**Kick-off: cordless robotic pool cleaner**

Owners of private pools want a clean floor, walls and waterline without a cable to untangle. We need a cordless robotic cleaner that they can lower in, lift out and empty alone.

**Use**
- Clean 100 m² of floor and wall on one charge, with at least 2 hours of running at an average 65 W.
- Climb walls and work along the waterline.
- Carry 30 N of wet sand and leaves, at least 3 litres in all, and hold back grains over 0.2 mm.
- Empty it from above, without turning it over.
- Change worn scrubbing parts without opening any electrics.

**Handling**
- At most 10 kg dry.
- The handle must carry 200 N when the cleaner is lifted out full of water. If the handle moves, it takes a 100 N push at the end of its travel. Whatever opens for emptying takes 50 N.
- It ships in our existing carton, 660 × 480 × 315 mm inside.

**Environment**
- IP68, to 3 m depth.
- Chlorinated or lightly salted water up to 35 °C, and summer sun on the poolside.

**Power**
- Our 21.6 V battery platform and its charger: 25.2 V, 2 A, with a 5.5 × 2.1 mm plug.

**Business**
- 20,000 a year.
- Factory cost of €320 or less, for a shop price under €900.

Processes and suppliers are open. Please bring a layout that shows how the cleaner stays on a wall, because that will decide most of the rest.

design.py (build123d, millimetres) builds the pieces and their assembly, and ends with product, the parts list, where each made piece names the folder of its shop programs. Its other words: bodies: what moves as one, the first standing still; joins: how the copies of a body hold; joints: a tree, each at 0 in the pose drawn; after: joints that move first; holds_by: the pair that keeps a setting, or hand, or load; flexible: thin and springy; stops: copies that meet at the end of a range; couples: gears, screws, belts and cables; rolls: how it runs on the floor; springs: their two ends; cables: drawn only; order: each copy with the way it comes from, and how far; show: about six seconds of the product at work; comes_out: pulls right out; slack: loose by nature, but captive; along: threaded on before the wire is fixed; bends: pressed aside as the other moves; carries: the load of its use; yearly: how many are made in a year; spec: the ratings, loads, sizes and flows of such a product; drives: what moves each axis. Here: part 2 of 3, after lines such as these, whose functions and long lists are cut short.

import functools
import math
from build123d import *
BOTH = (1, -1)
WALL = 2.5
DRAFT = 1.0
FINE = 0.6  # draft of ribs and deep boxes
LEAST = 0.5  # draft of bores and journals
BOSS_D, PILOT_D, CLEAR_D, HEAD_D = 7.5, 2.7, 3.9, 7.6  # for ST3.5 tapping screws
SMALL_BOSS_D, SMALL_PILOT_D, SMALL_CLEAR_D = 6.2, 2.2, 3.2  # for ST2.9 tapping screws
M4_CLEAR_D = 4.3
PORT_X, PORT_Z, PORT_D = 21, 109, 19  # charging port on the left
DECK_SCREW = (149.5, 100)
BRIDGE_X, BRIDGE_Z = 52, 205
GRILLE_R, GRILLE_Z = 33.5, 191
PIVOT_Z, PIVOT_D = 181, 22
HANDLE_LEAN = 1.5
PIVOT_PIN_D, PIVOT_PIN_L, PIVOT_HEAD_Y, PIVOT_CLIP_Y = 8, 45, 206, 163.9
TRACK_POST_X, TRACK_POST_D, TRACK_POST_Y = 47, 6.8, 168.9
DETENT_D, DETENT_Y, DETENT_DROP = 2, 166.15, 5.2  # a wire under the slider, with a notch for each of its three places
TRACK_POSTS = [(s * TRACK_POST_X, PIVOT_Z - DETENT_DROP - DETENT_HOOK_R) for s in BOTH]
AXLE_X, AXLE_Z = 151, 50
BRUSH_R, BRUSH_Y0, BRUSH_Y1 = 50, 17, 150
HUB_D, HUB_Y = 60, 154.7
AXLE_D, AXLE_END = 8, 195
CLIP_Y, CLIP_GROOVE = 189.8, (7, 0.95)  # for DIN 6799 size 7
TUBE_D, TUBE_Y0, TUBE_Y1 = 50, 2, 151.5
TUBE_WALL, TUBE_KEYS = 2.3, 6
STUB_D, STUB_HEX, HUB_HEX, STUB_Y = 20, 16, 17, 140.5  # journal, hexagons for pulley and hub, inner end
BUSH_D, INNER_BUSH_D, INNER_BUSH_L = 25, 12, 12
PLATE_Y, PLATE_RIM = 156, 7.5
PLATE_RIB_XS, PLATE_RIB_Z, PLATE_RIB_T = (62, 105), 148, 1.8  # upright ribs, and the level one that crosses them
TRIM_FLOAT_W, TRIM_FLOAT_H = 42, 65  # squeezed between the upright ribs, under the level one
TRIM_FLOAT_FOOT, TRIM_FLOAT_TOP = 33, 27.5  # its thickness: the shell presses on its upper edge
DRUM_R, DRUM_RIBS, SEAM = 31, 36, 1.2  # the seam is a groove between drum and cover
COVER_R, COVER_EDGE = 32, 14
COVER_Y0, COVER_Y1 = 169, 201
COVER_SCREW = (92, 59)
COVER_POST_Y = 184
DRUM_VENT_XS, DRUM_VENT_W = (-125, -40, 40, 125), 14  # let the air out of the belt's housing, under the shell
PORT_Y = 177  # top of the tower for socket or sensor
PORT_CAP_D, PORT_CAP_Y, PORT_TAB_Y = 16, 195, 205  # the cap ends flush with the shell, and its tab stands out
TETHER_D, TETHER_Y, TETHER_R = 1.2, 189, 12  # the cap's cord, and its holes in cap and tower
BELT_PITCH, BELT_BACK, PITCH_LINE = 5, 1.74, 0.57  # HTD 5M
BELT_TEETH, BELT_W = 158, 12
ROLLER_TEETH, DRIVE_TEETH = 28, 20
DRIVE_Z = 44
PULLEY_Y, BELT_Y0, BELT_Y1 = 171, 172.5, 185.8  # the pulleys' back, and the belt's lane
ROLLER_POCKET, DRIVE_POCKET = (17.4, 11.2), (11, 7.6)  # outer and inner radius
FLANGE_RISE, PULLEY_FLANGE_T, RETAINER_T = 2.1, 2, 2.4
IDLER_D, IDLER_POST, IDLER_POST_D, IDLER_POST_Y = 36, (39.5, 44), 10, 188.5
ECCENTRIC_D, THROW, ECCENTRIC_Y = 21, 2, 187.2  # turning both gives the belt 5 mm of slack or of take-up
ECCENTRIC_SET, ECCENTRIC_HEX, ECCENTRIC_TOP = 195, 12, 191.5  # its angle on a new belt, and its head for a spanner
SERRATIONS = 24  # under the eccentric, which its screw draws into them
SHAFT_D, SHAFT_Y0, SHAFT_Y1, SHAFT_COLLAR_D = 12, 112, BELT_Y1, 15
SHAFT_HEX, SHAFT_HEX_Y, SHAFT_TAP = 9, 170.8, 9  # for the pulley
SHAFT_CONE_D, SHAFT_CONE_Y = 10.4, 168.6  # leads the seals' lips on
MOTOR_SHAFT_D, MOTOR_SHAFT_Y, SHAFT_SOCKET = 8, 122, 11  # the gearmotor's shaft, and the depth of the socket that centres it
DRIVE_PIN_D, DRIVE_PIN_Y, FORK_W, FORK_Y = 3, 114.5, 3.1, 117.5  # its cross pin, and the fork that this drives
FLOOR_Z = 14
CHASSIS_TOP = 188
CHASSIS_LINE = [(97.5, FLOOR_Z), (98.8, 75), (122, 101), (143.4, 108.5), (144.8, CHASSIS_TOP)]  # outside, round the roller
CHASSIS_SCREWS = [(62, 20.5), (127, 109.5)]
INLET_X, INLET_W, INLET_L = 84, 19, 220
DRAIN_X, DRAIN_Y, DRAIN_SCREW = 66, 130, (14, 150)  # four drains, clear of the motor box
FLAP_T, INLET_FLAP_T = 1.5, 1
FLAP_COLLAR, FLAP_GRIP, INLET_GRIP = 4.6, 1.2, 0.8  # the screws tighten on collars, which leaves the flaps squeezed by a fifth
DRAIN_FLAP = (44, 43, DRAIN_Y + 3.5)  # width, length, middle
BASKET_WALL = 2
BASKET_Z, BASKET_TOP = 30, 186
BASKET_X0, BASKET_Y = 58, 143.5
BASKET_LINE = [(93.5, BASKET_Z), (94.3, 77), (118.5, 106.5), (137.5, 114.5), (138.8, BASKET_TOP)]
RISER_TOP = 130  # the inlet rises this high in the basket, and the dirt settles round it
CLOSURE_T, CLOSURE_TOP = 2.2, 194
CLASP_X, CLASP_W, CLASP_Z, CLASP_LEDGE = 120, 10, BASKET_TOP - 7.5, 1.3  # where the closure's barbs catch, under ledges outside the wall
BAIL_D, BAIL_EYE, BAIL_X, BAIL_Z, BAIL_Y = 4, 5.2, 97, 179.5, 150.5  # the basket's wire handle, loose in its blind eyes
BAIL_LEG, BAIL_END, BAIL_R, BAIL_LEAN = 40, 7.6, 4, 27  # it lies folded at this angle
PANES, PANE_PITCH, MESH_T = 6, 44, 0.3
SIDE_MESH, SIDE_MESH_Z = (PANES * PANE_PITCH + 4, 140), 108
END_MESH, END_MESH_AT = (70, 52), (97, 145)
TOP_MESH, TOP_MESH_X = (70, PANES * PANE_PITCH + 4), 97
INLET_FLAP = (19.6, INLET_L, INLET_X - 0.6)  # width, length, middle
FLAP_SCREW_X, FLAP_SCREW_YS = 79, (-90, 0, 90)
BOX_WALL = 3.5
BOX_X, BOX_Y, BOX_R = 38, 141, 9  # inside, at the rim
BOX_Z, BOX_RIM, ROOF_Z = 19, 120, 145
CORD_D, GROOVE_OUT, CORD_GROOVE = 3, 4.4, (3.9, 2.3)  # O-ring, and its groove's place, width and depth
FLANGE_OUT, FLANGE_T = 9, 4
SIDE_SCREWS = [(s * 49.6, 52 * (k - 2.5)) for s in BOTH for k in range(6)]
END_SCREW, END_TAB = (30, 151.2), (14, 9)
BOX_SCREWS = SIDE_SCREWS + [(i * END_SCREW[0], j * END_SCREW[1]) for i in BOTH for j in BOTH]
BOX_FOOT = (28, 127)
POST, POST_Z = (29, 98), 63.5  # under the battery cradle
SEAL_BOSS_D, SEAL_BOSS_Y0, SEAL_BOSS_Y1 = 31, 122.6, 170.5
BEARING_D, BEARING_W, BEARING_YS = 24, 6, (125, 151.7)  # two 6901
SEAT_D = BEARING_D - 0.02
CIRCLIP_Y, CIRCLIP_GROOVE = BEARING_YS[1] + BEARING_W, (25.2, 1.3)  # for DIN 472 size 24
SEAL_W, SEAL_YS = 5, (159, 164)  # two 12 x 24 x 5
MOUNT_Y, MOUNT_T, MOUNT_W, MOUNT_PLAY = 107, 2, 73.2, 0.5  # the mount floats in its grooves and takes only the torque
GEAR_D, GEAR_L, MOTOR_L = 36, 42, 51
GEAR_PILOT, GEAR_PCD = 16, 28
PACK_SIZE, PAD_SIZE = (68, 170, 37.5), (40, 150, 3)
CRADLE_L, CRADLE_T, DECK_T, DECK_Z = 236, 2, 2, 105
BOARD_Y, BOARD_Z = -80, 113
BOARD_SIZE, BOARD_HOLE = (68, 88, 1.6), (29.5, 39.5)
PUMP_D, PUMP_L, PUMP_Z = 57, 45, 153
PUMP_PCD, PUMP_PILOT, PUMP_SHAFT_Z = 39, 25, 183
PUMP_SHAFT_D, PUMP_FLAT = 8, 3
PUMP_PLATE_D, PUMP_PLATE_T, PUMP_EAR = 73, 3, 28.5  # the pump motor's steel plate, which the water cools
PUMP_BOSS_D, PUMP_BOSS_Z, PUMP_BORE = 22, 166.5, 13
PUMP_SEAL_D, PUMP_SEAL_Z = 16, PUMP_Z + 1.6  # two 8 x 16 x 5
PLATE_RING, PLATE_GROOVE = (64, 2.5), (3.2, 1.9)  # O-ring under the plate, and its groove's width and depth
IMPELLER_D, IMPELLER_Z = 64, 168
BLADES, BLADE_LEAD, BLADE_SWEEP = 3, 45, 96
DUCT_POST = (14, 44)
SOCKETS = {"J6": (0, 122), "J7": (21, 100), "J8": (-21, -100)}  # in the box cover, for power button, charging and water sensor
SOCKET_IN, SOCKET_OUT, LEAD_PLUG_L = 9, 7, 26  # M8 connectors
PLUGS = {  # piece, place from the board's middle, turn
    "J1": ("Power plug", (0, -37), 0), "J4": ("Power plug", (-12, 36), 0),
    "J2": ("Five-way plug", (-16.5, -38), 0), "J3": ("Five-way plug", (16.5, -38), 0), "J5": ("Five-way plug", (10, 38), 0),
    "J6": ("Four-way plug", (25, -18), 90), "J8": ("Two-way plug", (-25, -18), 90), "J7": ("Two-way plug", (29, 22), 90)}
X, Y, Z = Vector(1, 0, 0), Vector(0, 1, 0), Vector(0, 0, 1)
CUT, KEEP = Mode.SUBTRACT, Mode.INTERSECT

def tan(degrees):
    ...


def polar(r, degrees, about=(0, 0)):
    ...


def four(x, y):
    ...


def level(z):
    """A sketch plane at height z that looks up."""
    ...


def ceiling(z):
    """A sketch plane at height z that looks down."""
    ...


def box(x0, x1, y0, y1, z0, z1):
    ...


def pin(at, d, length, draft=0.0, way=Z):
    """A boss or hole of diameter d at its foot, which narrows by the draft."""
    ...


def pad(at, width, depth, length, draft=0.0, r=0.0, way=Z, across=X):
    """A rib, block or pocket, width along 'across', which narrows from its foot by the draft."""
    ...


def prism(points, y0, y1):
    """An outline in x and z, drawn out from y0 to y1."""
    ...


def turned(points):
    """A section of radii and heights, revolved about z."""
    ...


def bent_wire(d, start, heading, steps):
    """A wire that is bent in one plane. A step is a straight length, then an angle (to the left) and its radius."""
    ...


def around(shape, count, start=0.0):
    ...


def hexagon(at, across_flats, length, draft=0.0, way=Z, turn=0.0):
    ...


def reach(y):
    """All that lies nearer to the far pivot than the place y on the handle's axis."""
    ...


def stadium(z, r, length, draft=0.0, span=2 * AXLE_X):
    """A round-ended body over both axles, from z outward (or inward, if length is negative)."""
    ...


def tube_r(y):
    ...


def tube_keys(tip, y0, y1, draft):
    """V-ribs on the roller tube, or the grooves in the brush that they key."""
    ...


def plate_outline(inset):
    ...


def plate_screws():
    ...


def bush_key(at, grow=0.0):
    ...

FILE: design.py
def serrations(grow=0.0):
    """A ring of V-ribs round an idler's post, and the grooves for them in the eccentric."""
    r, half = IDLER_POST_D / 2 + 0.7 - 2 * grow, 0.65 + grow
    section = Face(Wire.make_polygon([(r, -half, PULLEY_Y), (r, half, PULLEY_Y), (r, 0, PULLEY_Y + half)]))
    return around(Solid.extrude(section, X * (2 + 4 * grow)), SERRATIONS)


def make_side_plate():
    web, axles, port = PLATE_Y + WALL, [(s * AXLE_X, AXLE_Z) for s in BOTH], (-PORT_X, PORT_Z)
    with BuildPart() as plate:
        # web with its rim
        extrude(plate_outline(0), PLATE_RIM, dir=Z, taper=DRAFT)
        extrude(plate_outline(2.1).translate(Z * PLATE_RIM), PLATE_RIM - WALL, dir=-Z, taper=DRAFT, mode=CUT)
        add([stadium(PLATE_Y, DRUM_R, COVER_Y0 - SEAM - PLATE_Y, DRAFT), box(-CHASSIS_LINE[0][0], CHASSIS_LINE[0][0], FLOOR_Z, AXLE_Z, PLATE_Y, web)])
        add(stadium(COVER_Y0 - SEAM, COVER_R - WALL - 0.28, SEAM + 2, DRAFT))  # lip that centres the cover
        add(stadium(COVER_Y0 + 2, DRUM_R - 3.3, web - COVER_Y0 - 2, DRAFT), mode=CUT)
        add(pad((0, FLOOR_Z + 5, web), 190, 14, 14, -DRAFT), mode=CUT)  # open below, to drain
        add([pad((x, AXLE_Z + DRUM_R - 2, web + WALL), DRUM_VENT_W, 8, 12, -DRAFT) for x in DRUM_VENT_XS], mode=CUT)
        add([pin((*polar(DRUM_R - 0.6, 90 - s * k * 360 / DRUM_RIBS, (s * AXLE_X, AXLE_Z)), PLATE_Y), 3, 10.5, 6.5)  # tapering ribs on the drums
             for s in BOTH for k in range(1, DRUM_RIBS // 2 + 1)])
        add([pad((s * x, 138, web), PLATE_RIB_T, 115 - x / 6, 5, DRAFT) for s in BOTH for x in PLATE_RIB_XS]
            + [pad((0, PLATE_RIB_Z, web), 2 * CHASSIS_LINE[-1][0] - 2, PLATE_RIB_T, 5, DRAFT)])
        for s, axle in zip(BOTH, axles):
            add([pin((*axle, web), BUSH_D + 6, PULLEY_Y - 0.4 - web, DRAFT), pad((axle[0], AXLE_Z + 20, web), 7, 15, 10, DRAFT)])
            add([pad((*axle, web), 2 * DRUM_R - 5 if k else 1.8, 1.8 if k else 2 * DRUM_R - 5, 8, DRAFT) for k in (0, 1)])
            add([pin((*axle, PLATE_Y), BUSH_D - 0.06, 16, LEAST), bush_key(axle, 0.2), pad((axle[0], AXLE_Z + 22, web + 10), 3, 8, 10, DRAFT, way=-Z)],
                mode=CUT)
            idler, post = (s * IDLER_POST[0], IDLER_POST[1]), (s * COVER_SCREW[0], COVER_SCREW[1])
            add([pin((*idler, web), ECCENTRIC_D + 9, PULLEY_Y - web, DRAFT), pin((*idler, PULLEY_Y), IDLER_POST_D, IDLER_POST_Y - PULLEY_Y, LEAST),
                 *[Pos(idler) * rib for rib in serrations()], pin((*post, web), BOSS_D + 2.4, COVER_POST_Y - web, 1.5)])
            add([pin((*idler, PLATE_Y), ECCENTRIC_D + 4, PULLEY_Y - PLATE_Y - 3, DRAFT), pin((*idler, PULLEY_Y - 3), IDLER_POST_D - 5.5, 7, DRAFT),
                 pin((*idler, IDLER_POST_Y), PILOT_D, 11.5, way=-Z)], mode=CUT)
            add([pin((*post, COVER_POST_Y), PILOT_D, 12, way=-Z), pin((*post, PLATE_Y), 5, COVER_POST_Y - PLATE_Y - 14, DRAFT)], mode=CUT)
        for x, h in TRACK_POSTS:  # posts for the cap that carries the handle
            add([pin((x, h, web), TRACK_POST_D + 3.8, DETENT_Y - DETENT_D / 2 - web, DRAFT), pin((x, h, TRACK_POST_Y), TRACK_POST_D - 0.07, 5, -LEAST, -Z),
                 pad((x, (PLATE_RIB_Z + BRIDGE_Z) / 2 - 0.5, web), PLATE_RIB_T, BRIDGE_Z - PLATE_RIB_Z - 1, 5, DRAFT)])
            add(pin((x, h, TRACK_POST_Y), PILOT_D, 11.4, way=-Z), mode=CUT)
        add(pad((0, PIVOT_Z, web), 60, 3, 3, DRAFT) & reach(PIVOT_HEAD_Y - PIVOT_PIN_L - 0.4))  # the pivot pin's end runs along it
        add(pad((0, (AXLE_Z + DRUM_R + PIVOT_Z - 16) / 2, web), 2.2, PIVOT_Z - 12 - AXLE_Z - DRUM_R, 10, DRAFT))
        # tower for socket or sensor
        add(pin((*port, web), 35, PORT_Y - web, 2))
        add([pin((*port, PLATE_Y), 30, PORT_Y - WALL - PLATE_Y, 2), pin((*port, PORT_Y - 3), 12.3, 4),
             pin((port[0], PORT_Z - TETHER_R, PORT_Y - 3), TETHER_D + 0.8, 4)], mode=CUT)
        add([pin((*p, PLATE_Y), CLEAR_D, WALL) for p in plate_screws()] + [pin((0, DRIVE_Z, PLATE_Y), SEAL_BOSS_D + 0.2, WALL)], mode=CUT)
    return plate.part


def make_trim_float():  # it makes the robot light enough to climb a wall; the shell keeps it on the side plate
    with BuildPart() as block:
        with BuildSketch(Plane.YZ):
            Polygon((0, 0), (0, TRIM_FLOAT_TOP), (-TRIM_FLOAT_H, TRIM_FLOAT_FOOT), (-TRIM_FLOAT_H, 0), align=None)
        extrude(amount=TRIM_FLOAT_W / 2, both=True)
    return block.part


def make_plate_bush():
    back = HUB_Y + 0.2
    with BuildPart() as bush:
        with BuildSketch(level(back)):  # thrust flange
            Circle(BUSH_D / 2 + 2.5)
        extrude(amount=PLATE_Y - back)
        add([pin((0, 0, PLATE_Y), BUSH_D, PULLEY_Y - 0.2 - PLATE_Y, LEAST), bush_key((0, 0))])
        add(pin((0, 0, PULLEY_Y), STUB_D + 0.28, PULLEY_Y - HUB_Y, LEAST, -Z), mode=CUT)
        chamfer(bush.edges().filter_by(GeomType.CIRCLE).group_by(Axis.Z)[-1], 0.4)
    return bush.part


def tube_dogs(grow=0.0):
    """The hub's dogs, and the notches for them in the tube's mouth."""
    return around(pad((TUBE_D / 2 - 1.6 + 2 * grow, 0, TUBE_Y1), 2.6 + 10 * grow, 8 + grow, 6 + grow, DRAFT, way=-Z), TUBE_KEYS, 30)


def inner_key(grow=0.0):
    return pad((0, -INNER_BUSH_D / 2, TUBE_Y0), 2.2 + grow, 1.8 + grow, 8 + grow, LEAST)


def make_roller_tube():
    length = TUBE_Y1 - TUBE_Y0
    with BuildPart() as tube:
        with BuildSketch(ceiling(TUBE_Y1)):
            Circle(TUBE_D / 2)
        extrude(amount=length, taper=LEAST)
        add(tube_keys(tube_r(BRUSH_Y0) + 0.8, BRUSH_Y0, TUBE_Y1, 0.75))
        with BuildSketch(ceiling(TUBE_Y1)):
            Circle(TUBE_D / 2 - TUBE_WALL)
        extrude(amount=length - WALL, taper=LEAST, mode=CUT)
        add(tube_dogs(0.2), mode=CUT)
        with BuildSketch(level(TUBE_Y0 + 1)):  # boss for the inner bush
            Circle(INNER_BUSH_D / 2 + WALL)
        extrude(amount=INNER_BUSH_L - 1, taper=DRAFT)
        with BuildSketch(level(TUBE_Y0)):
            Circle(INNER_BUSH_D / 2 - 0.03)
        extrude(amount=INNER_BUSH_L + 1, taper=LEAST, mode=CUT)
        add(inner_key(0.2), mode=CUT)
        with BuildSketch(level(TUBE_Y0)):  # flood holes
            with PolarLocations(14.5, TUBE_KEYS):
                Circle(3)
        extrude(amount=WALL, mode=CUT)
    return tube.part


def make_inner_bush():
    with BuildPart() as bush:
        with BuildSketch(ceiling(TUBE_Y0)):  # thrust flange
            Circle(INNER_BUSH_D / 2 + 3)
        extrude(amount=TUBE_Y0 - 0.4)
        add([pin((0, 0, TUBE_Y0), INNER_BUSH_D, INNER_BUSH_L, LEAST), inner_key()])
        add(pin((0, 0, 0), AXLE_D + 0.45, TUBE_Y0 + INNER_BUSH_L + 1, LEAST), mode=CUT)
        chamfer(bush.edges().filter_by(GeomType.CIRCLE).group_by(Axis.Z)[-1], 0.4)
    return bush.part


def make_roller_hub():
    bore = TUBE_D / 2 - TUBE_WALL
    with BuildPart() as hub:
        with BuildSketch(level(TUBE_Y1)):  # end wheel
            Circle(HUB_D / 2)
        extrude(amount=HUB_Y - TUBE_Y1, taper=DRAFT)
        add(pin((0, 0, TUBE_Y1), 2 * bore + 0.06, 20, LEAST, -Z))  # spigot for the tube
        chamfer(hub.edges().group_by(Axis.Z)[0], 0.6)
        add(pin((0, 0, TUBE_Y1), 2 * (bore - 2.4), 21, -DRAFT, -Z), mode=CUT)
        add(tube_dogs())
        with BuildSketch(ceiling(TUBE_Y1)):  # boss and socket for the stub
            Circle(HUB_HEX / 2 + 3.7)
        extrude(amount=TUBE_Y1 - STUB_Y, taper=DRAFT)
        with BuildSketch(ceiling(HUB_Y)):
            RegularPolygon(HUB_HEX / 2 + 0.1, 6, major_radius=False)
        extrude(amount=HUB_Y - STUB_Y, taper=LEAST, mode=CUT)
        with BuildSketch(level(TUBE_Y1)):  # flood holes
            with PolarLocations(17.3, TUBE_KEYS):
                Circle(2)
        extrude(amount=HUB_Y - TUBE_Y1, mode=CUT)
    return hub.part


def make_roller_stub():  # with axle and stubs drawn out sideways, the rollers drop out
    with BuildPart() as stub:
        with BuildSketch(ceiling(PULLEY_Y)):  # journal
            Circle(STUB_D / 2)
        extrude(amount=PULLEY_Y - HUB_Y, taper=LEAST)
        with BuildSketch(ceiling(HUB_Y)):  # hexagon for the hub
            RegularPolygon(HUB_HEX / 2, 6, major_radius=False)
        extrude(amount=HUB_Y - STUB_Y, taper=LEAST)
        with BuildSketch(level(PULLEY_Y)):  # hexagon for the pulley
            RegularPolygon(STUB_HEX / 2, 6, major_radius=False)
        extrude(amount=BELT_Y1 - 0.3 - PULLEY_Y, taper=LEAST)
        with BuildSketch(level(STUB_Y)):  # core
            Circle(HUB_HEX / 2 - 2.2)
        extrude(amount=PULLEY_Y - 3 - STUB_Y, taper=LEAST, mode=CUT)
        with BuildSketch(level(PULLEY_Y - 3)):  # bore for the axle
            Circle(AXLE_D / 2 + 0.275)
        extrude(amount=BELT_Y1 - PULLEY_Y + 3, taper=LEAST, mode=CUT)
    return stub.part


def make_axle():
    groove_d, groove_w = CLIP_GROOVE
    with BuildPart() as axle:
        with BuildSketch(Plane.XZ) as section:
            Rectangle(AXLE_D / 2, 2 * AXLE_END, align=(Align.MIN, Align.CENTER))
            chamfer(section.vertices().group_by(Axis.X)[-1], 0.5)
            with Locations(*[(AXLE_D / 2, s * (CLIP_Y + groove_w / 2)) for s in BOTH]):
                Rectangle(AXLE_D - groove_d, groove_w, mode=CUT)
        revolve(axis=Axis.Z)
    return axle.part


# ---------------------------------------------------------------- belt drive

def pitch_r(teeth):
    return teeth * BELT_PITCH / (2 * math.pi)


def pulley_blank(teeth):
    """Flange and HTD 5M teeth."""
    r = pitch_r(teeth) - PITCH_LINE
    with BuildPart() as blank:
        add(pin((0, 0, BELT_Y0), 2 * r, BELT_Y1 - BELT_Y0, LEAST))
        add(around(pin((r - 0.55, 0, BELT_Y0), 3.3, BELT_Y1 - BELT_Y0, -LEAST), teeth), mode=CUT)
        add(pin((0, 0, PULLEY_Y), 2 * r + 5.4, BELT_Y0 - PULLEY_Y))
    return blank.part


def pulley_pockets(outer, inner, ribs):
    depth = BELT_Y1 - PULLEY_Y - WALL
    ring = pin((0, 0, BELT_Y1), 2 * outer, depth, DRAFT, -Z) - pin((0, 0, BELT_Y1), 2 * inner, depth, -DRAFT, -Z)
    return ring - around(pad((outer / 2 + 1, 0, BELT_Y1 - depth), outer, 1.8, depth - 3.4, DRAFT), ribs)


def make_roller_pulley():
    with BuildPart() as pulley:
        add(pulley_blank(ROLLER_TEETH))
        add([pulley_pockets(*ROLLER_POCKET, 6), hexagon((0, 0, PULLEY_Y), STUB_HEX - 0.05, BELT_Y1 - PULLEY_Y, LEAST)], mode=CUT)
    return pulley.part


def pulley_cheek(teeth, pocket_r, thickness, spigot, bore):
    """The loose flange of a pulley, with a spigot that goes into its pocket."""
    with BuildPart() as cheek:
        with BuildSketch(level(BELT_Y1)):
            Circle(pitch_r(teeth) + FLANGE_RISE)
            Circle(bore / 2, mode=CUT)
        extrude(amount=thickness)
        with BuildSketch(ceiling(BELT_Y1)):
            Circle(pocket_r)
        extrude(amount=spigot, taper=DRAFT)
        add(pin((0, 0, BELT_Y1), 2 * (pocket_r - 1.8), spigot, -DRAFT, -Z), mode=CUT)
    return cheek.part


def make_pulley_flange():
    return pulley_cheek(ROLLER_TEETH, ROLLER_POCKET[0] + 0.03, PULLEY_FLANGE_T, 3, AXLE_D + 0.5)


def d_bore(z, length):
    """A bore with a flat toward +y, which the draft narrows to the shaft's size."""
    play = length * tan(LEAST) + 0.01
    return pin((0, 0, z), PUMP_SHAFT_D + 2 * play, length, LEAST) & pad((0, PUMP_FLAT + play - 6, z), 12, 12, length, LEAST)


def make_drive_pulley():
    with BuildPart() as pulley:
        add(pulley_blank(DRIVE_TEETH))
        add([pulley_pockets(*DRIVE_POCKET, 4), hexagon((0, 0, BELT_Y1), SHAFT_HEX + 0.05, BELT_Y1 - PULLEY_Y, -LEAST, -Z)], mode=CUT)
    return pulley.part


def make_pulley_retainer():
    return pulley_cheek(DRIVE_TEETH, DRIVE_POCKET[0] - 0.1, RETAINER_T, 2.5, M4_CLEAR_D)


def make_idler():
    foot, top = PULLEY_Y + 0.2, ECCENTRIC_Y - 0.2
    with BuildPart() as idler:
        with BuildSketch(level(foot)):
            Circle(IDLER_D / 2)
        extrude(amount=top - foot, taper=FINE)
        with BuildSketch(level(foot)):
            Circle(ECCENTRIC_D / 2 + 0.15)
        extrude(amount=top - foot, taper=-LEAST, mode=CUT)
        for face in (level(foot), ceiling(top)):  # cored from both sides
            with BuildSketch(face):
                Circle(IDLER_D / 2 - 2.2)
                Circle(ECCENTRIC_D / 2 + 2.3, mode=CUT)
            extrude(amount=(top - foot - WALL) / 2, taper=DRAFT, mode=CUT)
    return idler.part


def make_eccentric():
    flange = ECCENTRIC_Y + 1.8
    with BuildPart() as sleeve:
        with BuildSketch(level(PULLEY_Y)):  # journal for the idler
            with Locations((THROW, 0)):
                Circle(ECCENTRIC_D / 2)
        extrude(amount=ECCENTRIC_Y - PULLEY_Y, taper=-LEAST)
        chamfer(sleeve.edges().group_by(Axis.Z)[0], 0.4)
        with BuildSketch(level(ECCENTRIC_Y)):  # flange
            with Locations((THROW, 0)):
                Circle(ECCENTRIC_D / 2 + 2.3)
        extrude(amount=flange - ECCENTRIC_Y)
        with BuildSketch(level(flange)):  # head
            RegularPolygon(ECCENTRIC_HEX / 2, 6, major_radius=False, rotation=30)
        extrude(amount=ECCENTRIC_TOP - flange)
        depth = flange - PULLEY_Y - WALL  # the thick side is cored
        crescent = pin((THROW, 0, flange), ECCENTRIC_D - 3.4, depth, LEAST, -Z) - pin((0, 0, flange), IDLER_POST_D + 3.8, depth, -LEAST, -Z)
        add(crescent & pad((11, 0, flange), 20, 20, depth, LEAST, way=-Z), mode=CUT)
        add([pin((0, 0, PULLEY_Y), IDLER_POST_D + 0.15, flange - PULLEY_Y, LEAST), pin((0, 0, flange), CLEAR_D, 3), *serrations(0.05)], mode=CUT)
    return sleeve.part


IDLER_X, IDLER_Z = polar(THROW, ECCENTRIC_SET, IDLER_POST)


def belt_run():
    """For each wheel: middle, pitch radius (negative where the belt's back runs on it), and the belt's heading as it arrives and leaves."""
    big, back = pitch_r(ROLLER_TEETH), -(IDLER_D / 2 + BELT_BACK - PITCH_LINE)
    wheels = [(Vector(AXLE_X, AXLE_Z), big), (Vector(-AXLE_X, AXLE_Z), big), (Vector(-IDLER_X, IDLER_Z), back), (Vector(0, DRIVE_Z), pitch_r(DRIVE_TEETH)),
              (Vector(IDLER_X, IDLER_Z), back)]
    ways = [math.degrees(math.atan2((b - a).Y, (b - a).X) - math.asin((s - r) / (b - a).length)) for (a, r), (b, s) in zip(wheels, wheels[1:] + wheels[:1])]
    return [(c, r, ways[k - 1], ways[k - 1] + math.copysign((math.copysign(1, r) * (ways[k] - ways[k - 1])) % 360, r)) for k, (c, r) in enumerate(wheels)]


def belt_line(out):
    arcs = [[Vector(polar(r + out, way - 90, tuple(c))) for way in (a, (a + b) / 2, b)] for c, r, a, b in belt_run()]
    return [edge for arc, then in zip(arcs, arcs[1:] + arcs[:1]) for edge in (Edge.make_three_point_arc(*arc), Edge.make_line(arc[2], then[0]))]


@functools.cache
def belt_teeth():
    """The middle of each tooth."""
    edges, teeth, start = belt_line(0), [], 0
    pitch = sum(e.length for e in edges) / BELT_TEETH
    for edge in edges:
        while len(teeth) < BELT_TEETH and len(teeth) * pitch < start + edge.length:
            u = (len(teeth) * pitch - start) / edge.length
            teeth.append(edge @ u + Z.cross(edge % u) * (PITCH_LINE + 0.55))
        start += edge.length
    return teeth


def mesh_angle(x, h, teeth):
    """How a pulley stands so that its grooves take the belt's teeth."""
    arm = min((p - Vector(x, h) for p in belt_teeth()), key=lambda v: v.length)
    return math.degrees(math.atan2(arm.Y, arm.X)) % (360 / teeth)


def make_belt():
    with BuildPart() as belt:
        with BuildSketch(Plane.XY.offset((BELT_Y0 + BELT_Y1 - BELT_W) / 2)):
            add(Face(Wire(belt_line(BELT_BACK - PITCH_LINE)), [Wire(belt_line(-PITCH_LINE))]))
            with Locations(*belt_teeth()):
                Circle(1.45)
            add(Face(Wire(belt_line(BELT_BACK - PITCH_LINE))), mode=KEEP)
        extrude(amount=BELT_W, dir=Z)
    return belt.part


def make_output_shaft():
    r, collar = SHAFT_D / 2, (BEARING_YS[0] + BEARING_W, BEARING_YS[1])
    with BuildPart() as shaft:
        with BuildSketch(Plane.XZ):  # the collar lies between the bearings
            Polygon((0, SHAFT_Y0), (r - 0.4, SHAFT_Y0), (r, SHAFT_Y0 + 0.4), (r, collar[0]), *[(SHAFT_COLLAR_D / 2, y) for y in collar], (r, collar[1]),
                    (r, SHAFT_CONE_Y), (SHAFT_CONE_D / 2, SHAFT_HEX_Y), (SHAFT_CONE_D / 2, SHAFT_Y1 - 1), (SHAFT_CONE_D / 2 - 1, SHAFT_Y1), (0, SHAFT_Y1),
                    align=None)
        revolve(axis=Axis.Z)
        with BuildSketch(level(SHAFT_HEX_Y)):  # hexagon for the pulley
            Circle(SHAFT_D)
            RegularPolygon(SHAFT_HEX / 2, 6, major_radius=False, mode=CUT)
        extrude(amount=SHAFT_Y1 - SHAFT_HEX_Y, mode=CUT)
        with Locations((0, 0, SHAFT_Y1)):  # M4
            CounterBoreHole(3.3 / 2, 4 / 2, SHAFT_TAP, SHAFT_TAP + 3)
        with Locations(ceiling(SHAFT_Y0)):  # socket for the gearmotor's shaft
            CounterSinkHole(MOTOR_SHAFT_D / 2, MOTOR_SHAFT_D / 2 + 0.3, SHAFT_SOCKET, 90)
        with BuildSketch(level(SHAFT_Y0)):  # fork
            Rectangle(FORK_W, 2 * SHAFT_D)
        extrude(amount=FORK_Y - SHAFT_Y0, mode=CUT)
    return shaft.part


# ---------------------------------------------------------------- chassis and baskets

def moved_in(line, by):
    """A closed outline in x and z, with every side moved inward."""
    wire = Wire.make_polygon([(x, z, 0) for x, z in line])
    return [(v.X, v.Y) for v in (e @ 0 for e in wire.offset_2d(-by, Kind.INTERSECTION).order_edges())] if by else line


def chassis_body(inset, length, rise=0.0):
    (x0, z0), (x1, z1) = CHASSIS_LINE[-2:]
    half = CHASSIS_LINE[:-1] + [(x1 + (x1 - x0) * rise / (z1 - z0), z1 + rise)]
    body = prism(moved_in(half + [(-x, z) for x, z in half[::-1]], inset), -length, length)
    return body.fillet(7 - inset if inset < 3 else 3, [e for e in body.edges().filter_by(Axis.Y) if e.center().Z < FLOOR_Z + 5])


DRAIN_SCREWS = [(x + s * DRAIN_SCREW[0], y) for x, y in four(DRAIN_X, DRAIN_SCREW[1]) for s in BOTH]


def make_chassis():
    floor = FLOOR_Z + WALL
    with BuildPart() as chassis:
        add(chassis_body(0, PLATE_Y) - chassis_body(WALL, PLATE_Y + 1, 20))
        add(pin((0, 0, FLOOR_Z), 8, FLAP_GRIP, 10, -Z))  # pad for the sprue
        for s in BOTH:
            add(pad((s * INLET_X, 0, floor - 1), INLET_W + 4.6, INLET_L + 4.6, BASKET_Z - floor + 1, DRAFT, 4))
            add(pad((s * INLET_X, 0, FLOOR_Z), INLET_W + 0.6, INLET_L + 0.6, BASKET_Z - FLOOR_Z, DRAFT, 2), mode=CUT)
        add([pad((x + step, y, FLOOR_Z), 9, 22, WALL, r=2) for x, y in four(DRAIN_X, DRAIN_Y) for step in (-12, 0, 12)], mode=CUT)
        add([pin((*p, floor), SMALL_BOSS_D + 0.3, 8, DRAFT) for p in DRAIN_SCREWS] + [pin((*p, FLOOR_Z), FLAP_COLLAR, FLAP_GRIP, way=-Z) for p in DRAIN_SCREWS])
        add([pin((*p, FLOOR_Z - FLAP_GRIP), SMALL_PILOT_D, 9.8) for p in DRAIN_SCREWS], mode=CUT)
        for i, j in four(1, 1):
            # boss for the shell, pad for the motor box, bosses for the side plate
            x, y = i * DECK_SCREW[0], j * DECK_SCREW[1]
            add([pin((x, y, CHASSIS_TOP), BOSS_D + 0.4, 15, DRAFT, -Z), pad((x - i * 4, y, CHASSIS_TOP), 4, 2.4, 15, DRAFT, way=-Z)])
            add(pin((x, y, CHASSIS_TOP), PILOT_D, 12, way=-Z), mode=CUT)
            x, y = i * BOX_FOOT[0], j * BOX_FOOT[1]
            add(pin((x, y, floor), HEAD_D + 4.6, BOX_Z - floor, DRAFT))
            add([pin((x, y, FLOOR_Z), HEAD_D, WALL), pin((x, y, floor), CLEAR_D, 3)], mode=CUT)
            for x, z in CHASSIS_SCREWS:
                stem = pad((i * x, j * (PLATE_Y - 5.5), z), BOSS_D - 0.5, 11, 9, way=-Z) & chassis_body(1, PLATE_Y + 1, 20)
                add([pin((i * x, j * PLATE_Y, z), BOSS_D - 0.5, 11, way=-j * Y), stem])
                add(pin((i * x, j * PLATE_Y, z), PILOT_D, 11, way=-j * Y), mode=CUT)
    return chassis.part


def flat(width, length, thickness, r, holes=(), d=0.0):
    with BuildPart() as piece:
        with BuildSketch():
            RectangleRounded(width, length, r)
            if holes:
                with Locations(*holes):
                    Circle(d / 2, mode=CUT)
        extrude(amount=thickness)
    return piece.part


DRAIN_HOLES = [(s * DRAIN_SCREW[0], DRAIN_SCREW[1] - DRAIN_FLAP[2]) for s in BOTH]
INLET_HOLES = [(FLAP_SCREW_X - INLET_FLAP[2], y) for y in FLAP_SCREW_YS]


def make_drain_flap():
    return flat(*DRAIN_FLAP[:2], FLAP_T, 4, DRAIN_HOLES, FLAP_COLLAR + 0.1)


def make_inlet_flap():
    return flat(*INLET_FLAP[:2], INLET_FLAP_T, 3, INLET_HOLES, FLAP_COLLAR + 0.1)


def basket_body(inset, rise=0.0):
    lean, (x, z) = tan(DRAFT), BASKET_LINE[-1]
    top, foot = z + rise, BASKET_Y - (BASKET_TOP - BASKET_Z) * lean
    side = prism(moved_in([(BASKET_X0, BASKET_Z), *BASKET_LINE[:-1], (x + rise * lean, top), (BASKET_X0 - (top - BASKET_Z) * lean, top)], inset), -160, 160)
    ends = [(foot - inset - lean, BASKET_Z - 1), (BASKET_Y - inset + (rise + 1) * lean, top + 1)]
    return side & Solid.extrude(Face(Wire.make_polygon([(0, y, z) for y, z in ends + [(-y, z) for y, z in ends[::-1]]])), X * 160)


SIDE_MESH_PLACE = (Pos(BASKET_X0 - (SIDE_MESH_Z - BASKET_Z) * tan(DRAFT), 0, SIDE_MESH_Z) * Rot(0, -DRAFT, 0) * Plane.YZ.location
                   * Pos(0, 0, BASKET_WALL - MESH_T))
END_MESH_PLACES = [Pos(END_MESH_AT[0], s * (BASKET_Y - BASKET_WALL - (BASKET_TOP - END_MESH_AT[1]) * tan(DRAFT)), END_MESH_AT[1]) * Rot(-s * (90 + DRAFT), 0, 0)
                   for s in BOTH]
TOP_MESH_PLACE = Pos(TOP_MESH_X, 0, BASKET_TOP)
PANE_YS = [(k - (PANES - 1) / 2) * PANE_PITCH for k in range(PANES)]


def make_side_mesh():
    return flat(*SIDE_MESH, MESH_T, 3)


def make_end_mesh():
    return flat(*END_MESH, MESH_T, 3)


def make_top_mesh():
    return flat(*TOP_MESH, MESH_T, 3)


def side_windows(depth=9):
    return [pad((BASKET_X0 + 3, y, SIDE_MESH_Z + s * SIDE_MESH[1] / 4.2), PANE_PITCH - 5, SIDE_MESH[1] / 2 - 9, depth, r=3, way=-X, across=Y) for y in PANE_YS
            for s in BOTH]


def end_windows(s, depth=7):
    """Two for the mesh, and the bail's eye, which is blind to keep the sand in."""
    panes = [pad((END_MESH_AT[0] + i * 16.5, s * (BASKET_Y - 5), END_MESH_AT[1]), 28, END_MESH[1] - 9, depth, r=3, way=s * Y) for i in BOTH]
    return panes + [pin((BAIL_X, s * (BASKET_Y - 1), BAIL_Z), BAIL_EYE, depth, way=s * Y)]


def riser(inset, foot):
    """The inlet's riser, from the height 'foot' up."""
    taper = 2 * (foot - BASKET_Z) * tan(LEAST) + 2 * inset
    return pad((INLET_X, 0, foot), INLET_W - 0.8 - taper, INLET_L - 0.8 - taper, RISER_TOP - foot, LEAST, max(2.5 - inset, 1.2))

def make_basket():
    with BuildPart() as basket:
        add(basket_body(0) - basket_body(BASKET_WALL, 10))
        add([pad((INLET_X, 0, BASKET_Z), INLET_W - 0.8, INLET_L - 0.8, 5, 2, 2.5, -Z), riser(0, BASKET_Z)])  # spigot in the inlet, and the riser
        add(riser(BASKET_WALL, BASKET_Z - 5), mode=CUT)
        for y in FLAP_SCREW_YS:  # bosses for the flap, in the riser's mouth
            add([pin((FLAP_SCREW_X, y, RISER_TOP), SMALL_BOSS_D - 0.2, 10, DRAFT, -Z), pin((FLAP_SCREW_X, y, RISER_TOP), FLAP_COLLAR, INLET_GRIP)])
            add(pin((FLAP_SCREW_X, y, RISER_TOP + INLET_GRIP), SMALL_PILOT_D, 9.6, way=-Z), mode=CUT)
        add([pin((BAIL_X, s * (BASKET_Y - 1), BAIL_Z), BAIL_EYE + 4, BAIL_Y - BAIL_R - BASKET_Y + 0.7, 3, s * Y) for s in BOTH])  # rims of the bail's eyes
        add([pad((CLASP_X, s * (BASKET_Y - 1), CLASP_Z + 1), CLASP_W + 2, 2, CLASP_LEDGE + 1, DRAFT, way=s * Y) for s in BOTH])  # ledges for the barbs
        # windows, and the mesh that the frame is moulded over
        add(side_windows() + end_windows(1) + end_windows(-1), mode=CUT)
        add([SIDE_MESH_PLACE * make_side_mesh()] + [place * make_end_mesh() for place in END_MESH_PLACES], mode=CUT)
    return basket.part


BAIL_START = (0, BAIL_Y - BAIL_END, 0)
BAIL_STEPS = [*((length, 90, BAIL_R) for length in (BAIL_END - BAIL_R, BAIL_LEG - 2 * BAIL_R, 2 * (BAIL_Y - BAIL_R), BAIL_LEG - 2 * BAIL_R)),
              (BAIL_END - BAIL_R, 0, 0)]


def make_bail():  # a pull on its middle presses its ends into their eyes
    return bent_wire(BAIL_D, BAIL_START, Y, BAIL_STEPS)


CLASP_AT = CLASP_X - TOP_MESH_X  # the closure is built about the middle of its mesh


def make_basket_closure():
    x0, x1 = BASKET_X0 - (BASKET_TOP - BASKET_Z) * tan(DRAFT), BASKET_LINE[-1][0]
    middle, width, y, catch = ((x0 + x1) / 2 - TOP_MESH_X, 0, 0), x1 - x0, BASKET_Y - BASKET_WALL - 0.3, CLASP_Z - BASKET_TOP
    clasp = BASKET_Y + CLASP_LEDGE + 0.15  # the clasps' inner face, outside the basket
    with BuildPart() as closure:
        add(pad(middle, width, 2 * BASKET_Y, CLOSURE_T, r=2))
        add(pad(middle, width - 2 * BASKET_WALL - 0.5, 2 * y, 4, 2, 2, -Z) - pad(middle, width - 2 * BASKET_WALL - 3.7, 2 * y - 3.2, 4, -DRAFT, 1, -Z))
        add(pad((0, 0, CLOSURE_T), 2, 2 * y - 12, CLOSURE_TOP - BASKET_TOP - CLOSURE_T, DRAFT))  # rib, which the lid holds down
        rest_x, rest_z = polar(BAIL_LEG, 180 - BAIL_LEAN, (BAIL_X - TOP_MESH_X, BAIL_Z - BASKET_TOP))  # two rests leave room for a finger under the bail
        add([pad((rest_x, s * 100, CLOSURE_T), 7, 2, rest_z - BAIL_D / 2 - CLOSURE_T, DRAFT) for s in BOTH])
        add([pad((s * 17.5, pane, 0), 27, PANE_PITCH - 5, CLOSURE_T, r=3) for pane in PANE_YS for s in BOTH] + [make_top_mesh()], mode=CUT)
        for s in BOTH:  # a thumb under the tab lifts the clasp out over its sloping barb
            add(pad((CLASP_AT, s * (BASKET_Y + 2), 0), 24, 14, CLOSURE_T, r=4))
            add(pad((CLASP_AT, s * (clasp - 0.55), 0), CLASP_W + 1, 1.1, 3), mode=CUT)
            hook = [(clasp + 1.4, 0), (clasp, 0), (clasp + 0.1, catch + 0.25), (clasp - 0.8, catch - 1.05), (clasp - 0.8, catch - 1.5),
                    (clasp + 0.3, catch - 3.7), (clasp + 1.2, catch - 3.7)]
            add(Solid.extrude(Face(Wire.make_polygon([(CLASP_AT - CLASP_W / 2, s * u, v) for u, v in hook])), X * CLASP_W))
    return closure.part


# ---------------------------------------------------------------- sealed unit

def ring_out(z, out, length, draft=0.0, way=Z):
    """The box's plan, 'out' beyond the inside of its rim."""
    return pad((0, 0, z), 2 * (BOX_X + out), 2 * (BOX_Y + out), length, draft, BOX_R + out, way)


def box_flange(z, way):
    return [ring_out(z, FLANGE_OUT, FLANGE_T, DRAFT, way)] + [pin((*p, z), BOSS_D + 1, FLANGE_T, DRAFT, way) for p in BOX_SCREWS]


def make_motor_box(bored=True):
    floor, (groove_w, groove_depth) = BOX_Z + BOX_WALL, CORD_GROOVE
    with BuildPart() as tub:
        add([ring_out(BOX_RIM, BOX_WALL, BOX_RIM - BOX_Z, FINE, -Z)])
        fillet(tub.edges().group_by(Axis.Z)[0], 4)
        add(box_flange(BOX_RIM, -Z) + [pin((*p, BOX_RIM), BOSS_D + 0.2, 13, DRAFT, -Z) for p in BOX_SCREWS])
        add([prism([(math.copysign(u, x), v) for u, v in ((39, BOX_RIM - 1), (47, BOX_RIM - 1), (46.8, BOX_RIM - 13), (40, 45), (39, 45))], y - 2, y + 2)
             & pad((x, y, BOX_RIM), 30, 2.8, BOX_RIM - 45, LEAST, way=-Z) for x, y in SIDE_SCREWS])
        add([pad((*p, BOX_RIM), 2.6, 7, 12.5, FINE, way=-Z) for p in four(END_SCREW[0], END_SCREW[1] - 5.5)])
        add([pin((0, s * (BOX_Y + 1), DRIVE_Z), SEAL_BOSS_D + 0.2, SEAL_BOSS_Y1 - BOX_Y - 1, FINE, s * Y) for s in BOTH])  # bosses for the drive shafts
        add(ring_out(BOX_RIM, 0, BOX_RIM - floor, FINE, -Z), mode=CUT)
        add(ring_out(BOX_RIM, GROOVE_OUT + groove_w / 2, groove_depth, way=-Z) - ring_out(BOX_RIM, GROOVE_OUT - groove_w / 2, groove_depth, way=-Z), mode=CUT)
        for i, j in four(1, 1):
            # posts for the cradle, blind bosses for the chassis, grooves for the motor mounts
            add([pin((i * POST[0], j * POST[1], floor), BOSS_D + 1, POST_Z - floor, FINE),
                 pad((i * (POST[0] + 5.5), j * POST[1], floor), 8.4, 2.2, POST_Z - floor - 2, LEAST)])
            add(pin((i * BOX_FOOT[0], j * BOX_FOOT[1], floor), BOSS_D + 1.5, 11.5, DRAFT))
            add([pad((i * 34.5, j * (MOUNT_Y + MOUNT_T / 2 + k * (MOUNT_T / 2 + 1.15)), floor), 8, 2, 24, LEAST) for k in BOTH])
            add([pin((i * POST[0], j * POST[1], POST_Z), PILOT_D, 12, way=-Z), pin((i * BOX_FOOT[0], j * BOX_FOOT[1], BOX_Z), PILOT_D, 12)], mode=CUT)
            add(pin((i * POST[0], j * POST[1], BOX_Z), 5, POST_Z - BOX_Z - 14.5, FINE), mode=CUT)
        for s in BOTH:
            add(pad((0, s * 45, floor), 2 * BOX_X - 1, 2.4, 13, FINE) - pin((0, s * 40, DRIVE_Z), GEAR_D + 0.8, 10, way=s * Y))  # saddle for the motor
            # the boss runs on inside, on a pedestal that is hollow from below
            length = BOX_Y + 1.5 - SEAL_BOSS_Y0
            pedestal = pad((0, s * (SEAL_BOSS_Y0 + length / 2), floor), SEAL_BOSS_D + 0.8, length, DRIVE_Z + SEAL_BOSS_D / 2 - floor, FINE)
            add(pedestal.fillet(SEAL_BOSS_D / 2 - 0.3, pedestal.edges().group_by(Axis.Z)[-1].filter_by(Axis.Y)))
            hollow = pad((0, s * (SEAL_BOSS_Y0 + length / 2 + 0.4), BOX_Z), SEAL_BOSS_D - 4.4, length - 5, DRIVE_Z - BOX_Z, FINE)
            add(hollow - pin((0, s * SEAL_BOSS_Y0, DRIVE_Z), SEAL_BOSS_D - 1, length, way=s * Y), mode=CUT)
            mouth, depth = (0, s * SEAL_BOSS_Y1, DRIVE_Z), SEAL_BOSS_Y1 - BEARING_YS[0]
            add([pin(mouth, SEAT_D, depth, way=-s * Y) if bored else pin(mouth, SEAT_D - 0.6, depth, LEAST, -s * Y),
                 pin(mouth, SEAT_D - 5, depth + 3, way=-s * Y), pin(mouth, SEAT_D + 0.7, 1.2, 30, -s * Y)], mode=CUT)
            if bored:
                add(pin((0, s * CIRCLIP_Y, DRIVE_Z), *CIRCLIP_GROOVE, way=s * Y), mode=CUT)
        add([pin((*p, BOX_RIM), PILOT_D, 11, way=-Z) for p in BOX_SCREWS], mode=CUT)
    return tub.part


PUMP_SCREWS = [polar(PUMP_PCD / 2, 45 + 90 * k) for k in range(4)]
GEAR_SCREWS = [polar(GEAR_PCD / 2, 45 + 90 * k) for k in range(4)]


def make_box_cover():
    roof, (groove_w, groove_depth) = ROOF_Z + BOX_WALL, PLATE_GROOVE
    with BuildPart() as cover:
        add(ring_out(BOX_RIM, BOX_WALL - 2.3, roof - BOX_RIM, DRAFT))
        fillet(cover.edges().group_by(Axis.Z)[-1], 4)
        add(box_flange(BOX_RIM, Z) + [ring_out(BOX_RIM, -0.25, 3, 3, -Z)])
        add([pad((*p, BOX_RIM), *END_TAB, FLANGE_T, DRAFT, 2.5) for p in four(*END_SCREW)])
        add([pin((*p, roof), BOSS_D + 0.1, IMPELLER_Z - roof, FINE) for p in four(*DUCT_POST)])
        add(ring_out(BOX_RIM - 3, -2.2, ROOF_Z - BOX_RIM + 3, DRAFT), mode=CUT)
        # collar for the pump plate, with the O-ring's groove and four blind bosses
        add(pin((0, 0, ROOF_Z), PUMP_PLATE_D + 1.6, PUMP_Z - ROOF_Z, DRAFT))
        for p in four(PUMP_EAR, PUMP_EAR):
            add([pin((*p, ROOF_Z), BOSS_D + 0.2, PUMP_Z - ROOF_Z, DRAFT), pin((*p, ROOF_Z), BOSS_D - 0.5, 4.7, DRAFT, -Z)])
            add(pin((*p, PUMP_Z), PILOT_D, 10.6, way=-Z), mode=CUT)
        add(pin((0, 0, PUMP_Z), PUMP_D + 2, PUMP_Z - ROOF_Z, -DRAFT, -Z), mode=CUT)
        with BuildSketch(ceiling(PUMP_Z)):
            Circle(PLATE_RING[0] / 2 + groove_w)
            Circle(PLATE_RING[0] / 2, mode=CUT)
        extrude(amount=groove_depth, mode=CUT)
        with BuildSketch(level(ROOF_Z)):  # cored from below
            Circle(PLATE_RING[0] / 2 + 2.7)
            Circle(PLATE_RING[0] / 2, mode=CUT)
        extrude(amount=BOX_WALL - 0.2, taper=2, mode=CUT)
        add([pin((*p, ROOF_Z), 12.2, BOX_WALL, -DRAFT) for p in SOCKETS.values()], mode=CUT)
        add([pin((*p, BOX_RIM), CLEAR_D, FLANGE_T, -DRAFT) for p in BOX_SCREWS]
            + [pin((*p, IMPELLER_Z), PILOT_D + 0.1, IMPELLER_Z - roof, LEAST, -Z) for p in four(*DUCT_POST)], mode=CUT)
    return cover.part


def make_pump_plate(stock=0.0):
    """With stock on its underside it is the casting, which has no bore yet."""
    top, seals = PUMP_Z + PUMP_PLATE_T, PUMP_SEAL_Z + 2 * SEAL_W
    with BuildPart() as plate:
        with BuildSketch(level(PUMP_Z - stock)):
            Circle(PUMP_PLATE_D / 2)
            for s in BOTH:
                SlotCenterPoint((0, 0), (s * PUMP_EAR, PUMP_EAR), 9)
            with Locations(*four(PUMP_EAR, PUMP_EAR)):
                Circle(CLEAR_D / 2, mode=CUT)
            with Locations(*PUMP_SCREWS):
                Circle(M4_CLEAR_D / 2, mode=CUT)
        extrude(amount=PUMP_PLATE_T + stock)
        r = PUMP_BOSS_D / 2
        add(turned([(0, top), (r + 3, top), (r, top + 3), (r - 0.2, PUMP_BOSS_Z), (0, PUMP_BOSS_Z)]))
        if not stock:  # the motor's pilot centres it, and keeps the seals in their seat
            pilot, seat = (PUMP_PILOT + 0.05) / 2, PUMP_SEAL_D / 2
            add([turned([(0, PUMP_Z), (pilot, PUMP_Z), (pilot, PUMP_SEAL_Z), (seat + 0.4, PUMP_SEAL_Z), (seat, PUMP_SEAL_Z + 0.7), (seat, seals), (0, seals)]),
                 pin((0, 0, seals), PUMP_BORE, PUMP_BOSS_Z - seals)], mode=CUT)
    return plate.part


MOUNT_H = POST_Z - BOX_Z - BOX_WALL - 2 * MOUNT_PLAY
MOUNT_MIDDLE = POST_Z - MOUNT_PLAY - MOUNT_H / 2 - DRIVE_Z  # from the motor's axis


def make_motor_mount():
    with BuildPart() as mount:
        with BuildSketch():
            with Locations((0, MOUNT_MIDDLE)):
                RectangleRounded(MOUNT_W, MOUNT_H, 3)
            Circle(GEAR_PILOT / 2 + 0.05, mode=CUT)
            with Locations(*GEAR_SCREWS):
                Circle(1.7, mode=CUT)
        extrude(amount=MOUNT_T)
    return mount.part


def make_battery_cradle():
    floor, (width, length, height) = POST_Z + CRADLE_T, PACK_SIZE
    with BuildPart() as cradle:
        with BuildSketch(level(POST_Z)):
            RectangleRounded(2 * BOX_X - 2.4, CRADLE_L, 4)
            with Locations(*four(*POST)):
                Circle(CLEAR_D / 2, mode=CUT)
            with Locations(*[(s * 15, -100) for s in BOTH]):  # windows for the motor leads
                RectangleRounded(14, 20, 3, mode=CUT)
        extrude(amount=CRADLE_T)
        with BuildSketch(level(floor)):  # fence round the pack
            RectangleRounded(width + 4.8, length + 4.8, 3)
        extrude(amount=12, taper=FINE)
        add(pad((0, 0, floor), width + 0.4, length + 0.4, 12, -FINE, 1), mode=CUT)
    return cradle.part


BOARD_SCREWS = [(x, BOARD_Y + y) for x, y in four(*BOARD_HOLE)]


def make_board_deck():
    foot, top = POST_Z + CRADLE_T, DECK_Z + DECK_T
    with BuildPart() as deck:
        with BuildSketch(level(DECK_Z)):
            with Locations((0, -10)):
                RectangleRounded(2 * BOX_X - 2, 230, 4)
        extrude(amount=DECK_T)
        with BuildSketch(ceiling(DECK_Z)):  # legs
            with Locations(*four(*POST)):
                Circle(6.5)
        extrude(amount=DECK_Z - foot, taper=DRAFT)
        with BuildSketch(ceiling(top)):  # screw wells in the legs
            with Locations(*four(*POST)):
                Circle(4.5)
        extrude(amount=top - foot - DECK_T, taper=DRAFT, mode=CUT)
        with Locations(*[(*p, foot + DECK_T) for p in four(*POST)]):
            Hole(CLEAR_D / 2, DECK_T)
        with BuildSketch(level(top)):  # bosses for the board
            with Locations(*BOARD_SCREWS):
                Circle(SMALL_BOSS_D / 2)
        extrude(amount=BOARD_Z - top, taper=DRAFT)
        with Locations(*[(*p, BOARD_Z) for p in BOARD_SCREWS]):
            Hole(SMALL_PILOT_D / 2, BOARD_Z - DECK_Z - 1.1)
        add([pad((s * 20, 68, top), 1.6, 64, 4, DRAFT) for s in BOTH])  # ribs
    return deck.part


def make_battery_pad():
    return flat(*PAD_SIZE, 3)


def make_main_board():
    with BuildPart() as board:
        add(flat(*BOARD_SIZE, 3, four(*BOARD_HOLE), 3.2))
        with Locations(*[(x, y + 0.55) for kind, (x, y), turn in PLUGS.values() if kind == "Power plug"]):
            with GridLocations(3.96, 0, 3, 1):  # JST VH pins
                Hole(0.85)
    return board.part


def blade_sheet(r0, r1, z):
    """The screw surface of one blade: left-handed, so that the drag tightens the impeller's screw."""
    return Face.make_surface_from_curves(*(Edge.make_helix(BLADE_LEAD, BLADE_LEAD * BLADE_SWEEP / 360, r, (0, 0, z), lefthand=True) for r in (r0, r1)))


def make_impeller():
    with BuildPart() as impeller:
        add(pin((0, 0, IMPELLER_Z), 15.4, PUMP_SHAFT_Z + 3 - IMPELLER_Z, FINE))
        add(around(Solid.extrude(blade_sheet(6, IMPELLER_D / 2, IMPELLER_Z + 2.5), Z * 2.2), BLADES))
        add([d_bore(IMPELLER_Z, PUMP_SHAFT_Z - IMPELLER_Z), pin((0, 0, PUMP_SHAFT_Z), M4_CLEAR_D, 3)], mode=CUT)
    return impeller.part


def make_pump_duct():
    r, z, top = IMPELLER_D / 2 + 1, IMPELLER_Z, GRILLE_Z - 0.3
    with BuildPart() as duct:
        with BuildSketch(Plane.XY.offset(z)):
            for x, y in four(*DUCT_POST):
                SlotCenterPoint((0, 0), (x, y), 11)
            with Locations(*four(*DUCT_POST)):
                Circle(CLEAR_D / 2, mode=CUT)
        extrude(amount=3)
        with BuildSketch(Plane.XZ):
            Polygon((0, z), (r + 5, z), (r + 4.9, z + 1.5), (r + 2.7, z + 4), (r + 2.3, top), (0, top), align=None)
        revolve(axis=Axis.Z)
        with BuildSketch(Plane.XZ):  # bore with its bell mouth
            Polygon((0, z), (r + 2.6, z), (r + 0.3, z + 3), (r, top), (0, top), align=None)
        revolve(axis=Axis.Z, mode=CUT)
    return duct.part


def make_port_cap():
    foot, floor = PORT_Y + 2, PORT_Y + 9.5
    with BuildPart() as cap:
        add(pin((0, 0, foot), PORT_CAP_D, PORT_CAP_Y - foot, LEAST))
        add([pin((0, 0, foot), 10.4, 5.3), pin((0, 0, PORT_CAP_Y), PORT_CAP_D - 4, PORT_CAP_Y - floor, DRAFT, -Z)], mode=CUT)
        # pull tab, with a bead for the fingers
        add([pad((0, 0, floor), PORT_CAP_D - 2.5, 2.6, PORT_TAB_Y - 1.6 - floor, LEAST),
             pin((2 - PORT_CAP_D / 2 - 0.6, 0, PORT_TAB_Y - 1.6), 3.2, PORT_CAP_D - 2.8, way=X)])
        add(pin((0, -3, TETHER_Y), TETHER_D + 0.3, PORT_CAP_D, way=-Y), mode=CUT)
    return cap.part


# ---------------------------------------------------------------- bought parts

def pan_screw(d, length, head, height, point):
    with BuildPart() as screw:
        add(turned([(0, -length), (0.1 * d if point else 0.39 * d, -length), (d / 2, -length + (0.8 if point else 0.12) * d), (d / 2, 0), (head / 2, 0),
                    (head / 2, 0.55 * height), (0.33 * head, height), (0, height)]))
        add([pad((0, 0, height), 0.55 * head, 0.7, 0.5 * height, way=-Z, across=way) for way in (X, Y)], mode=CUT)
    return screw.part


def washer(bore, outside, thickness, z=0.0):
    with BuildPart() as ring:
        with BuildSketch(Plane.XY.offset(z)):
            Circle(outside / 2)
            Circle(bore / 2, mode=CUT)
        extrude(amount=thickness)
    return ring.part


def nut(d, across_flats, height):
    with BuildPart() as piece:
        add(hexagon((0, 0, 0), across_flats, height))
        add(pin((0, 0, 0), d, height), mode=CUT)
    return piece.part


def lip_seal(shaft, outside, width):
    r, lip = outside / 2, shaft / 2 - 0.2
    with BuildPart() as seal:
        add(turned([(lip + 0.6, 0), (r + 0.1, 0), (r + 0.1, width), (r - 1.2, width), (r - 1.2, 1.4), (lip + 1.7, 1.4), (lip + 1.5, width - 0.8),
                    (lip + 0.5, width - 0.8), (lip, width - 1.8), (lip + 0.6, 1.6)]))
    return seal.part


def make_pivot_pin():
    (groove_d, groove_w), r = CLIP_GROOVE, PIVOT_PIN_D / 2
    groove = PIVOT_CLIP_Y - PIVOT_HEAD_Y
    with BuildPart() as clevis:
        add(turned([(0, -PIVOT_PIN_L), (r - 0.8, -PIVOT_PIN_L), (r, 1.2 - PIVOT_PIN_L), (r, 0), (7, 0), (7, 2.2), (6.2, 3), (0, 3)]))
        add(washer(groove_d, 2 * PIVOT_PIN_D, groove_w, groove), mode=CUT)
    return clevis.part


def make_drive_pin():
    with BuildPart() as dowel:
        add(pin((0, 0, 0), DRIVE_PIN_D, SHAFT_D))
        chamfer(dowel.edges().filter_by(GeomType.CIRCLE), 0.3)
    return dowel.part


def make_circlip():
    with BuildPart() as ring:
        with BuildSketch():
            Circle(CIRCLIP_GROOVE[0] / 2)
            with Locations((0, 0.5)):
                Circle(CIRCLIP_GROOVE[0] / 2 - 2.1, mode=CUT)
            with Locations((0, BEARING_D / 2)):
                Rectangle(5, 8, mode=CUT)
            with Locations(*[(s * 4, 9.6) for s in BOTH]):  # lugs for the pliers
                Circle(1.9)
                Circle(1, mode=CUT)
        extrude(amount=1.2)
    return ring.part


def make_e_clip():
    with BuildPart() as clip:
        add(washer(7, 14, 0.9))
        add(box(0, 8, -2.95, 2.95, 0, 0.9), mode=CUT)
    return clip.part


def make_box_seal():
    path = Face.make_rect(2 * (BOX_X + GROOVE_OUT), 2 * (BOX_Y + GROOVE_OUT))
    path = path.fillet_2d(BOX_R + GROOVE_OUT, path.vertices()).outer_wire()
    with BuildPart() as cord:
        with BuildSketch(Plane(path @ 0, z_dir=path % 0)):
            Circle(CORD_D / 2)
        sweep(path=path)
    return cord.part


def make_plate_seal():
    with BuildPart() as ring:
        Torus(sum(PLATE_RING) / 2, PLATE_RING[1] / 2)
    return ring.part


def make_gearmotor():
    back = MOUNT_Y - GEAR_L - MOTOR_L
    with BuildPart() as motor:
        add([pin((0, 0, MOUNT_Y), GEAR_D, GEAR_L, way=-Z), pin((0, 0, back), GEAR_D - 0.2, MOTOR_L), pin((0, 0, back), 30, 8, way=-Z),
             pin((0, 0, MOUNT_Y), GEAR_PILOT, MOUNT_T)])
        add([pin((0, 0, MOUNT_Y - 10), MOTOR_SHAFT_D + 0.1, 12)] + [pin((*p, MOUNT_Y), 3, 7, way=-Z) for p in GEAR_SCREWS], mode=CUT)
    return motor.part


def make_gearmotor_shaft():
    with BuildPart() as shaft:
        add(pin((0, 0, MOUNT_Y - 9.9), MOTOR_SHAFT_D - 0.03, MOTOR_SHAFT_Y - MOUNT_Y + 9.9))
        chamfer(shaft.edges().group_by(Axis.Z)[-1], 0.5)
        add(pin((0, -5, DRIVE_PIN_Y), DRIVE_PIN_D, 10, way=Y), mode=CUT)
    return shaft.part


def make_pump_motor():
    with BuildPart() as motor:
        add(pin((0, 0, PUMP_Z), PUMP_D, PUMP_L, way=-Z))
        chamfer(motor.edges().filter_by(GeomType.CIRCLE), 1)
        add(pin((0, 0, PUMP_Z), PUMP_PILOT, 1.5))
        add([pin((0, 0, PUMP_Z - 30), PUMP_SHAFT_D + 0.1, 32)] + [pin((*p, PUMP_Z), 4, 8, way=-Z) for p in PUMP_SCREWS], mode=CUT)
    return motor.part


def make_pump_shaft():
    with BuildPart() as shaft:
        add(pin((0, 0, PUMP_Z - 29.9), PUMP_SHAFT_D, PUMP_SHAFT_Z - PUMP_Z + 29.9))
        add([box(-5, 5, PUMP_FLAT, 5, IMPELLER_Z - 0.5, PUMP_SHAFT_Z), pin((0, 0, PUMP_SHAFT_Z), 4, 9, way=-Z)], mode=CUT)
    return shaft.part


def make_battery():
    with BuildPart() as pack:
        Box(*PACK_SIZE, align=(Align.CENTER, Align.CENTER, Align.MIN))
        fillet(pack.edges().filter_by(Axis.X), 8)
    return pack.part


def make_lead_socket():
    with BuildPart() as socket:
        add([pin((0, 0, 0), 12, SOCKET_IN, way=-Z), hexagon((0, 0, 0), 15, 4), pin((0, 0, 0), 11, SOCKET_OUT)])
        add(pin((0, 0, SOCKET_OUT), 8, 6.5, way=-Z), mode=CUT)  # M8 x 1
    return socket.part


def make_lead_plug():
    with BuildPart() as body:
        add(turned([(0, -5.5), (4, -5.5), (4, 0), (5, 0), (5, 10), (4.5, 10.5), (4.5, 19), (2.5, LEAD_PLUG_L), (0, LEAD_PLUG_L)]))
    return body.part


def make_power_button():
    with BuildPart() as button:
        add([pin((0, 0, 0), 18, 1.8, 20), pin((0, 0, 0), 16, 21, way=-Z)])
        add(washer(11, 13, 0.4, 1.4), mode=CUT)  # lamp ring
    return button.part


def make_charging_socket():
    with BuildPart() as socket:
        add([pin((0, 0, 0), 16, 2), pin((0, 0, -14), 12, 14), pin((0, 0, 2), 11, 5)])
        add(washer(2, 5.6, 9, -2), mode=CUT)  # 5.5 x 2.1 plug
    return socket.part


def make_water_sensor():
    with BuildPart() as sensor:
        add([pin((0, 0, 0), 16, 2), pin((0, 0, -14), 12, 14)] + [pin((s * 4, 0, 2), 2, 5) for s in BOTH])
    return sensor.part


def plug(length, width, height):
    with BuildPart() as pair:
        add([pad((0, 0, 0), length, width, 0.7 * height), pad((0, 0, 0), length - 1.6, width - 1.6, height),
             pad((0, width / 2 - 0.8, 0.7 * height), 2, 1.4, 0.3 * height)])
    return pair.part


# ---------------------------------------------------------------- places
# Of a pair, the first is the right or the front one.

HERE, TURN, FLIP = Location(), Rot(0, 0, 180), Rot(180, 0, 0)
PAIR = [HERE, TURN]
SIDES = [turn * Plane.XZ.location for turn in PAIR]
LEAN = Pos(0, 0, PIVOT_Z) * Rot(0, HANDLE_LEAN, 0) * Pos(0, 0, -PIVOT_Z)
ARMS = [LEAN * side for side in SIDES]
DRIVES = [side * Pos(0, DRIVE_Z) for side in SIDES]
AXLE_ENDS = [side * Pos(s * AXLE_X, AXLE_Z) for side in SIDES for s in BOTH]  # front right, rear right, rear left, front left
ROLLERS = [end * Rot(0, 0, mesh_angle(s * AXLE_X, AXLE_Z, ROLLER_TEETH)) for end, s in zip(AXLE_ENDS, BOTH * 2)]
SHAFTS = [drive * Rot(0, 0, mesh_angle(0, DRIVE_Z, DRIVE_TEETH) - 360 / DRIVE_TEETH * round(mesh_angle(0, DRIVE_Z, DRIVE_TEETH) * DRIVE_TEETH / 360))
          for drive in DRIVES]
IDLERS = [side * Pos(s * IDLER_X, IDLER_Z) for side in SIDES for s in BOTH]
ECCENTRICS = [side * Pos(s * IDLER_POST[0], IDLER_POST[1]) * Rot(0, 0, 90 + s * (ECCENTRIC_SET - 90)) for side in SIDES for s in BOTH]
TOWERS = [side * Pos(-PORT_X, PORT_Z) for side in SIDES]
BOARD_TOP = BOARD_Z + BOARD_SIZE[2]
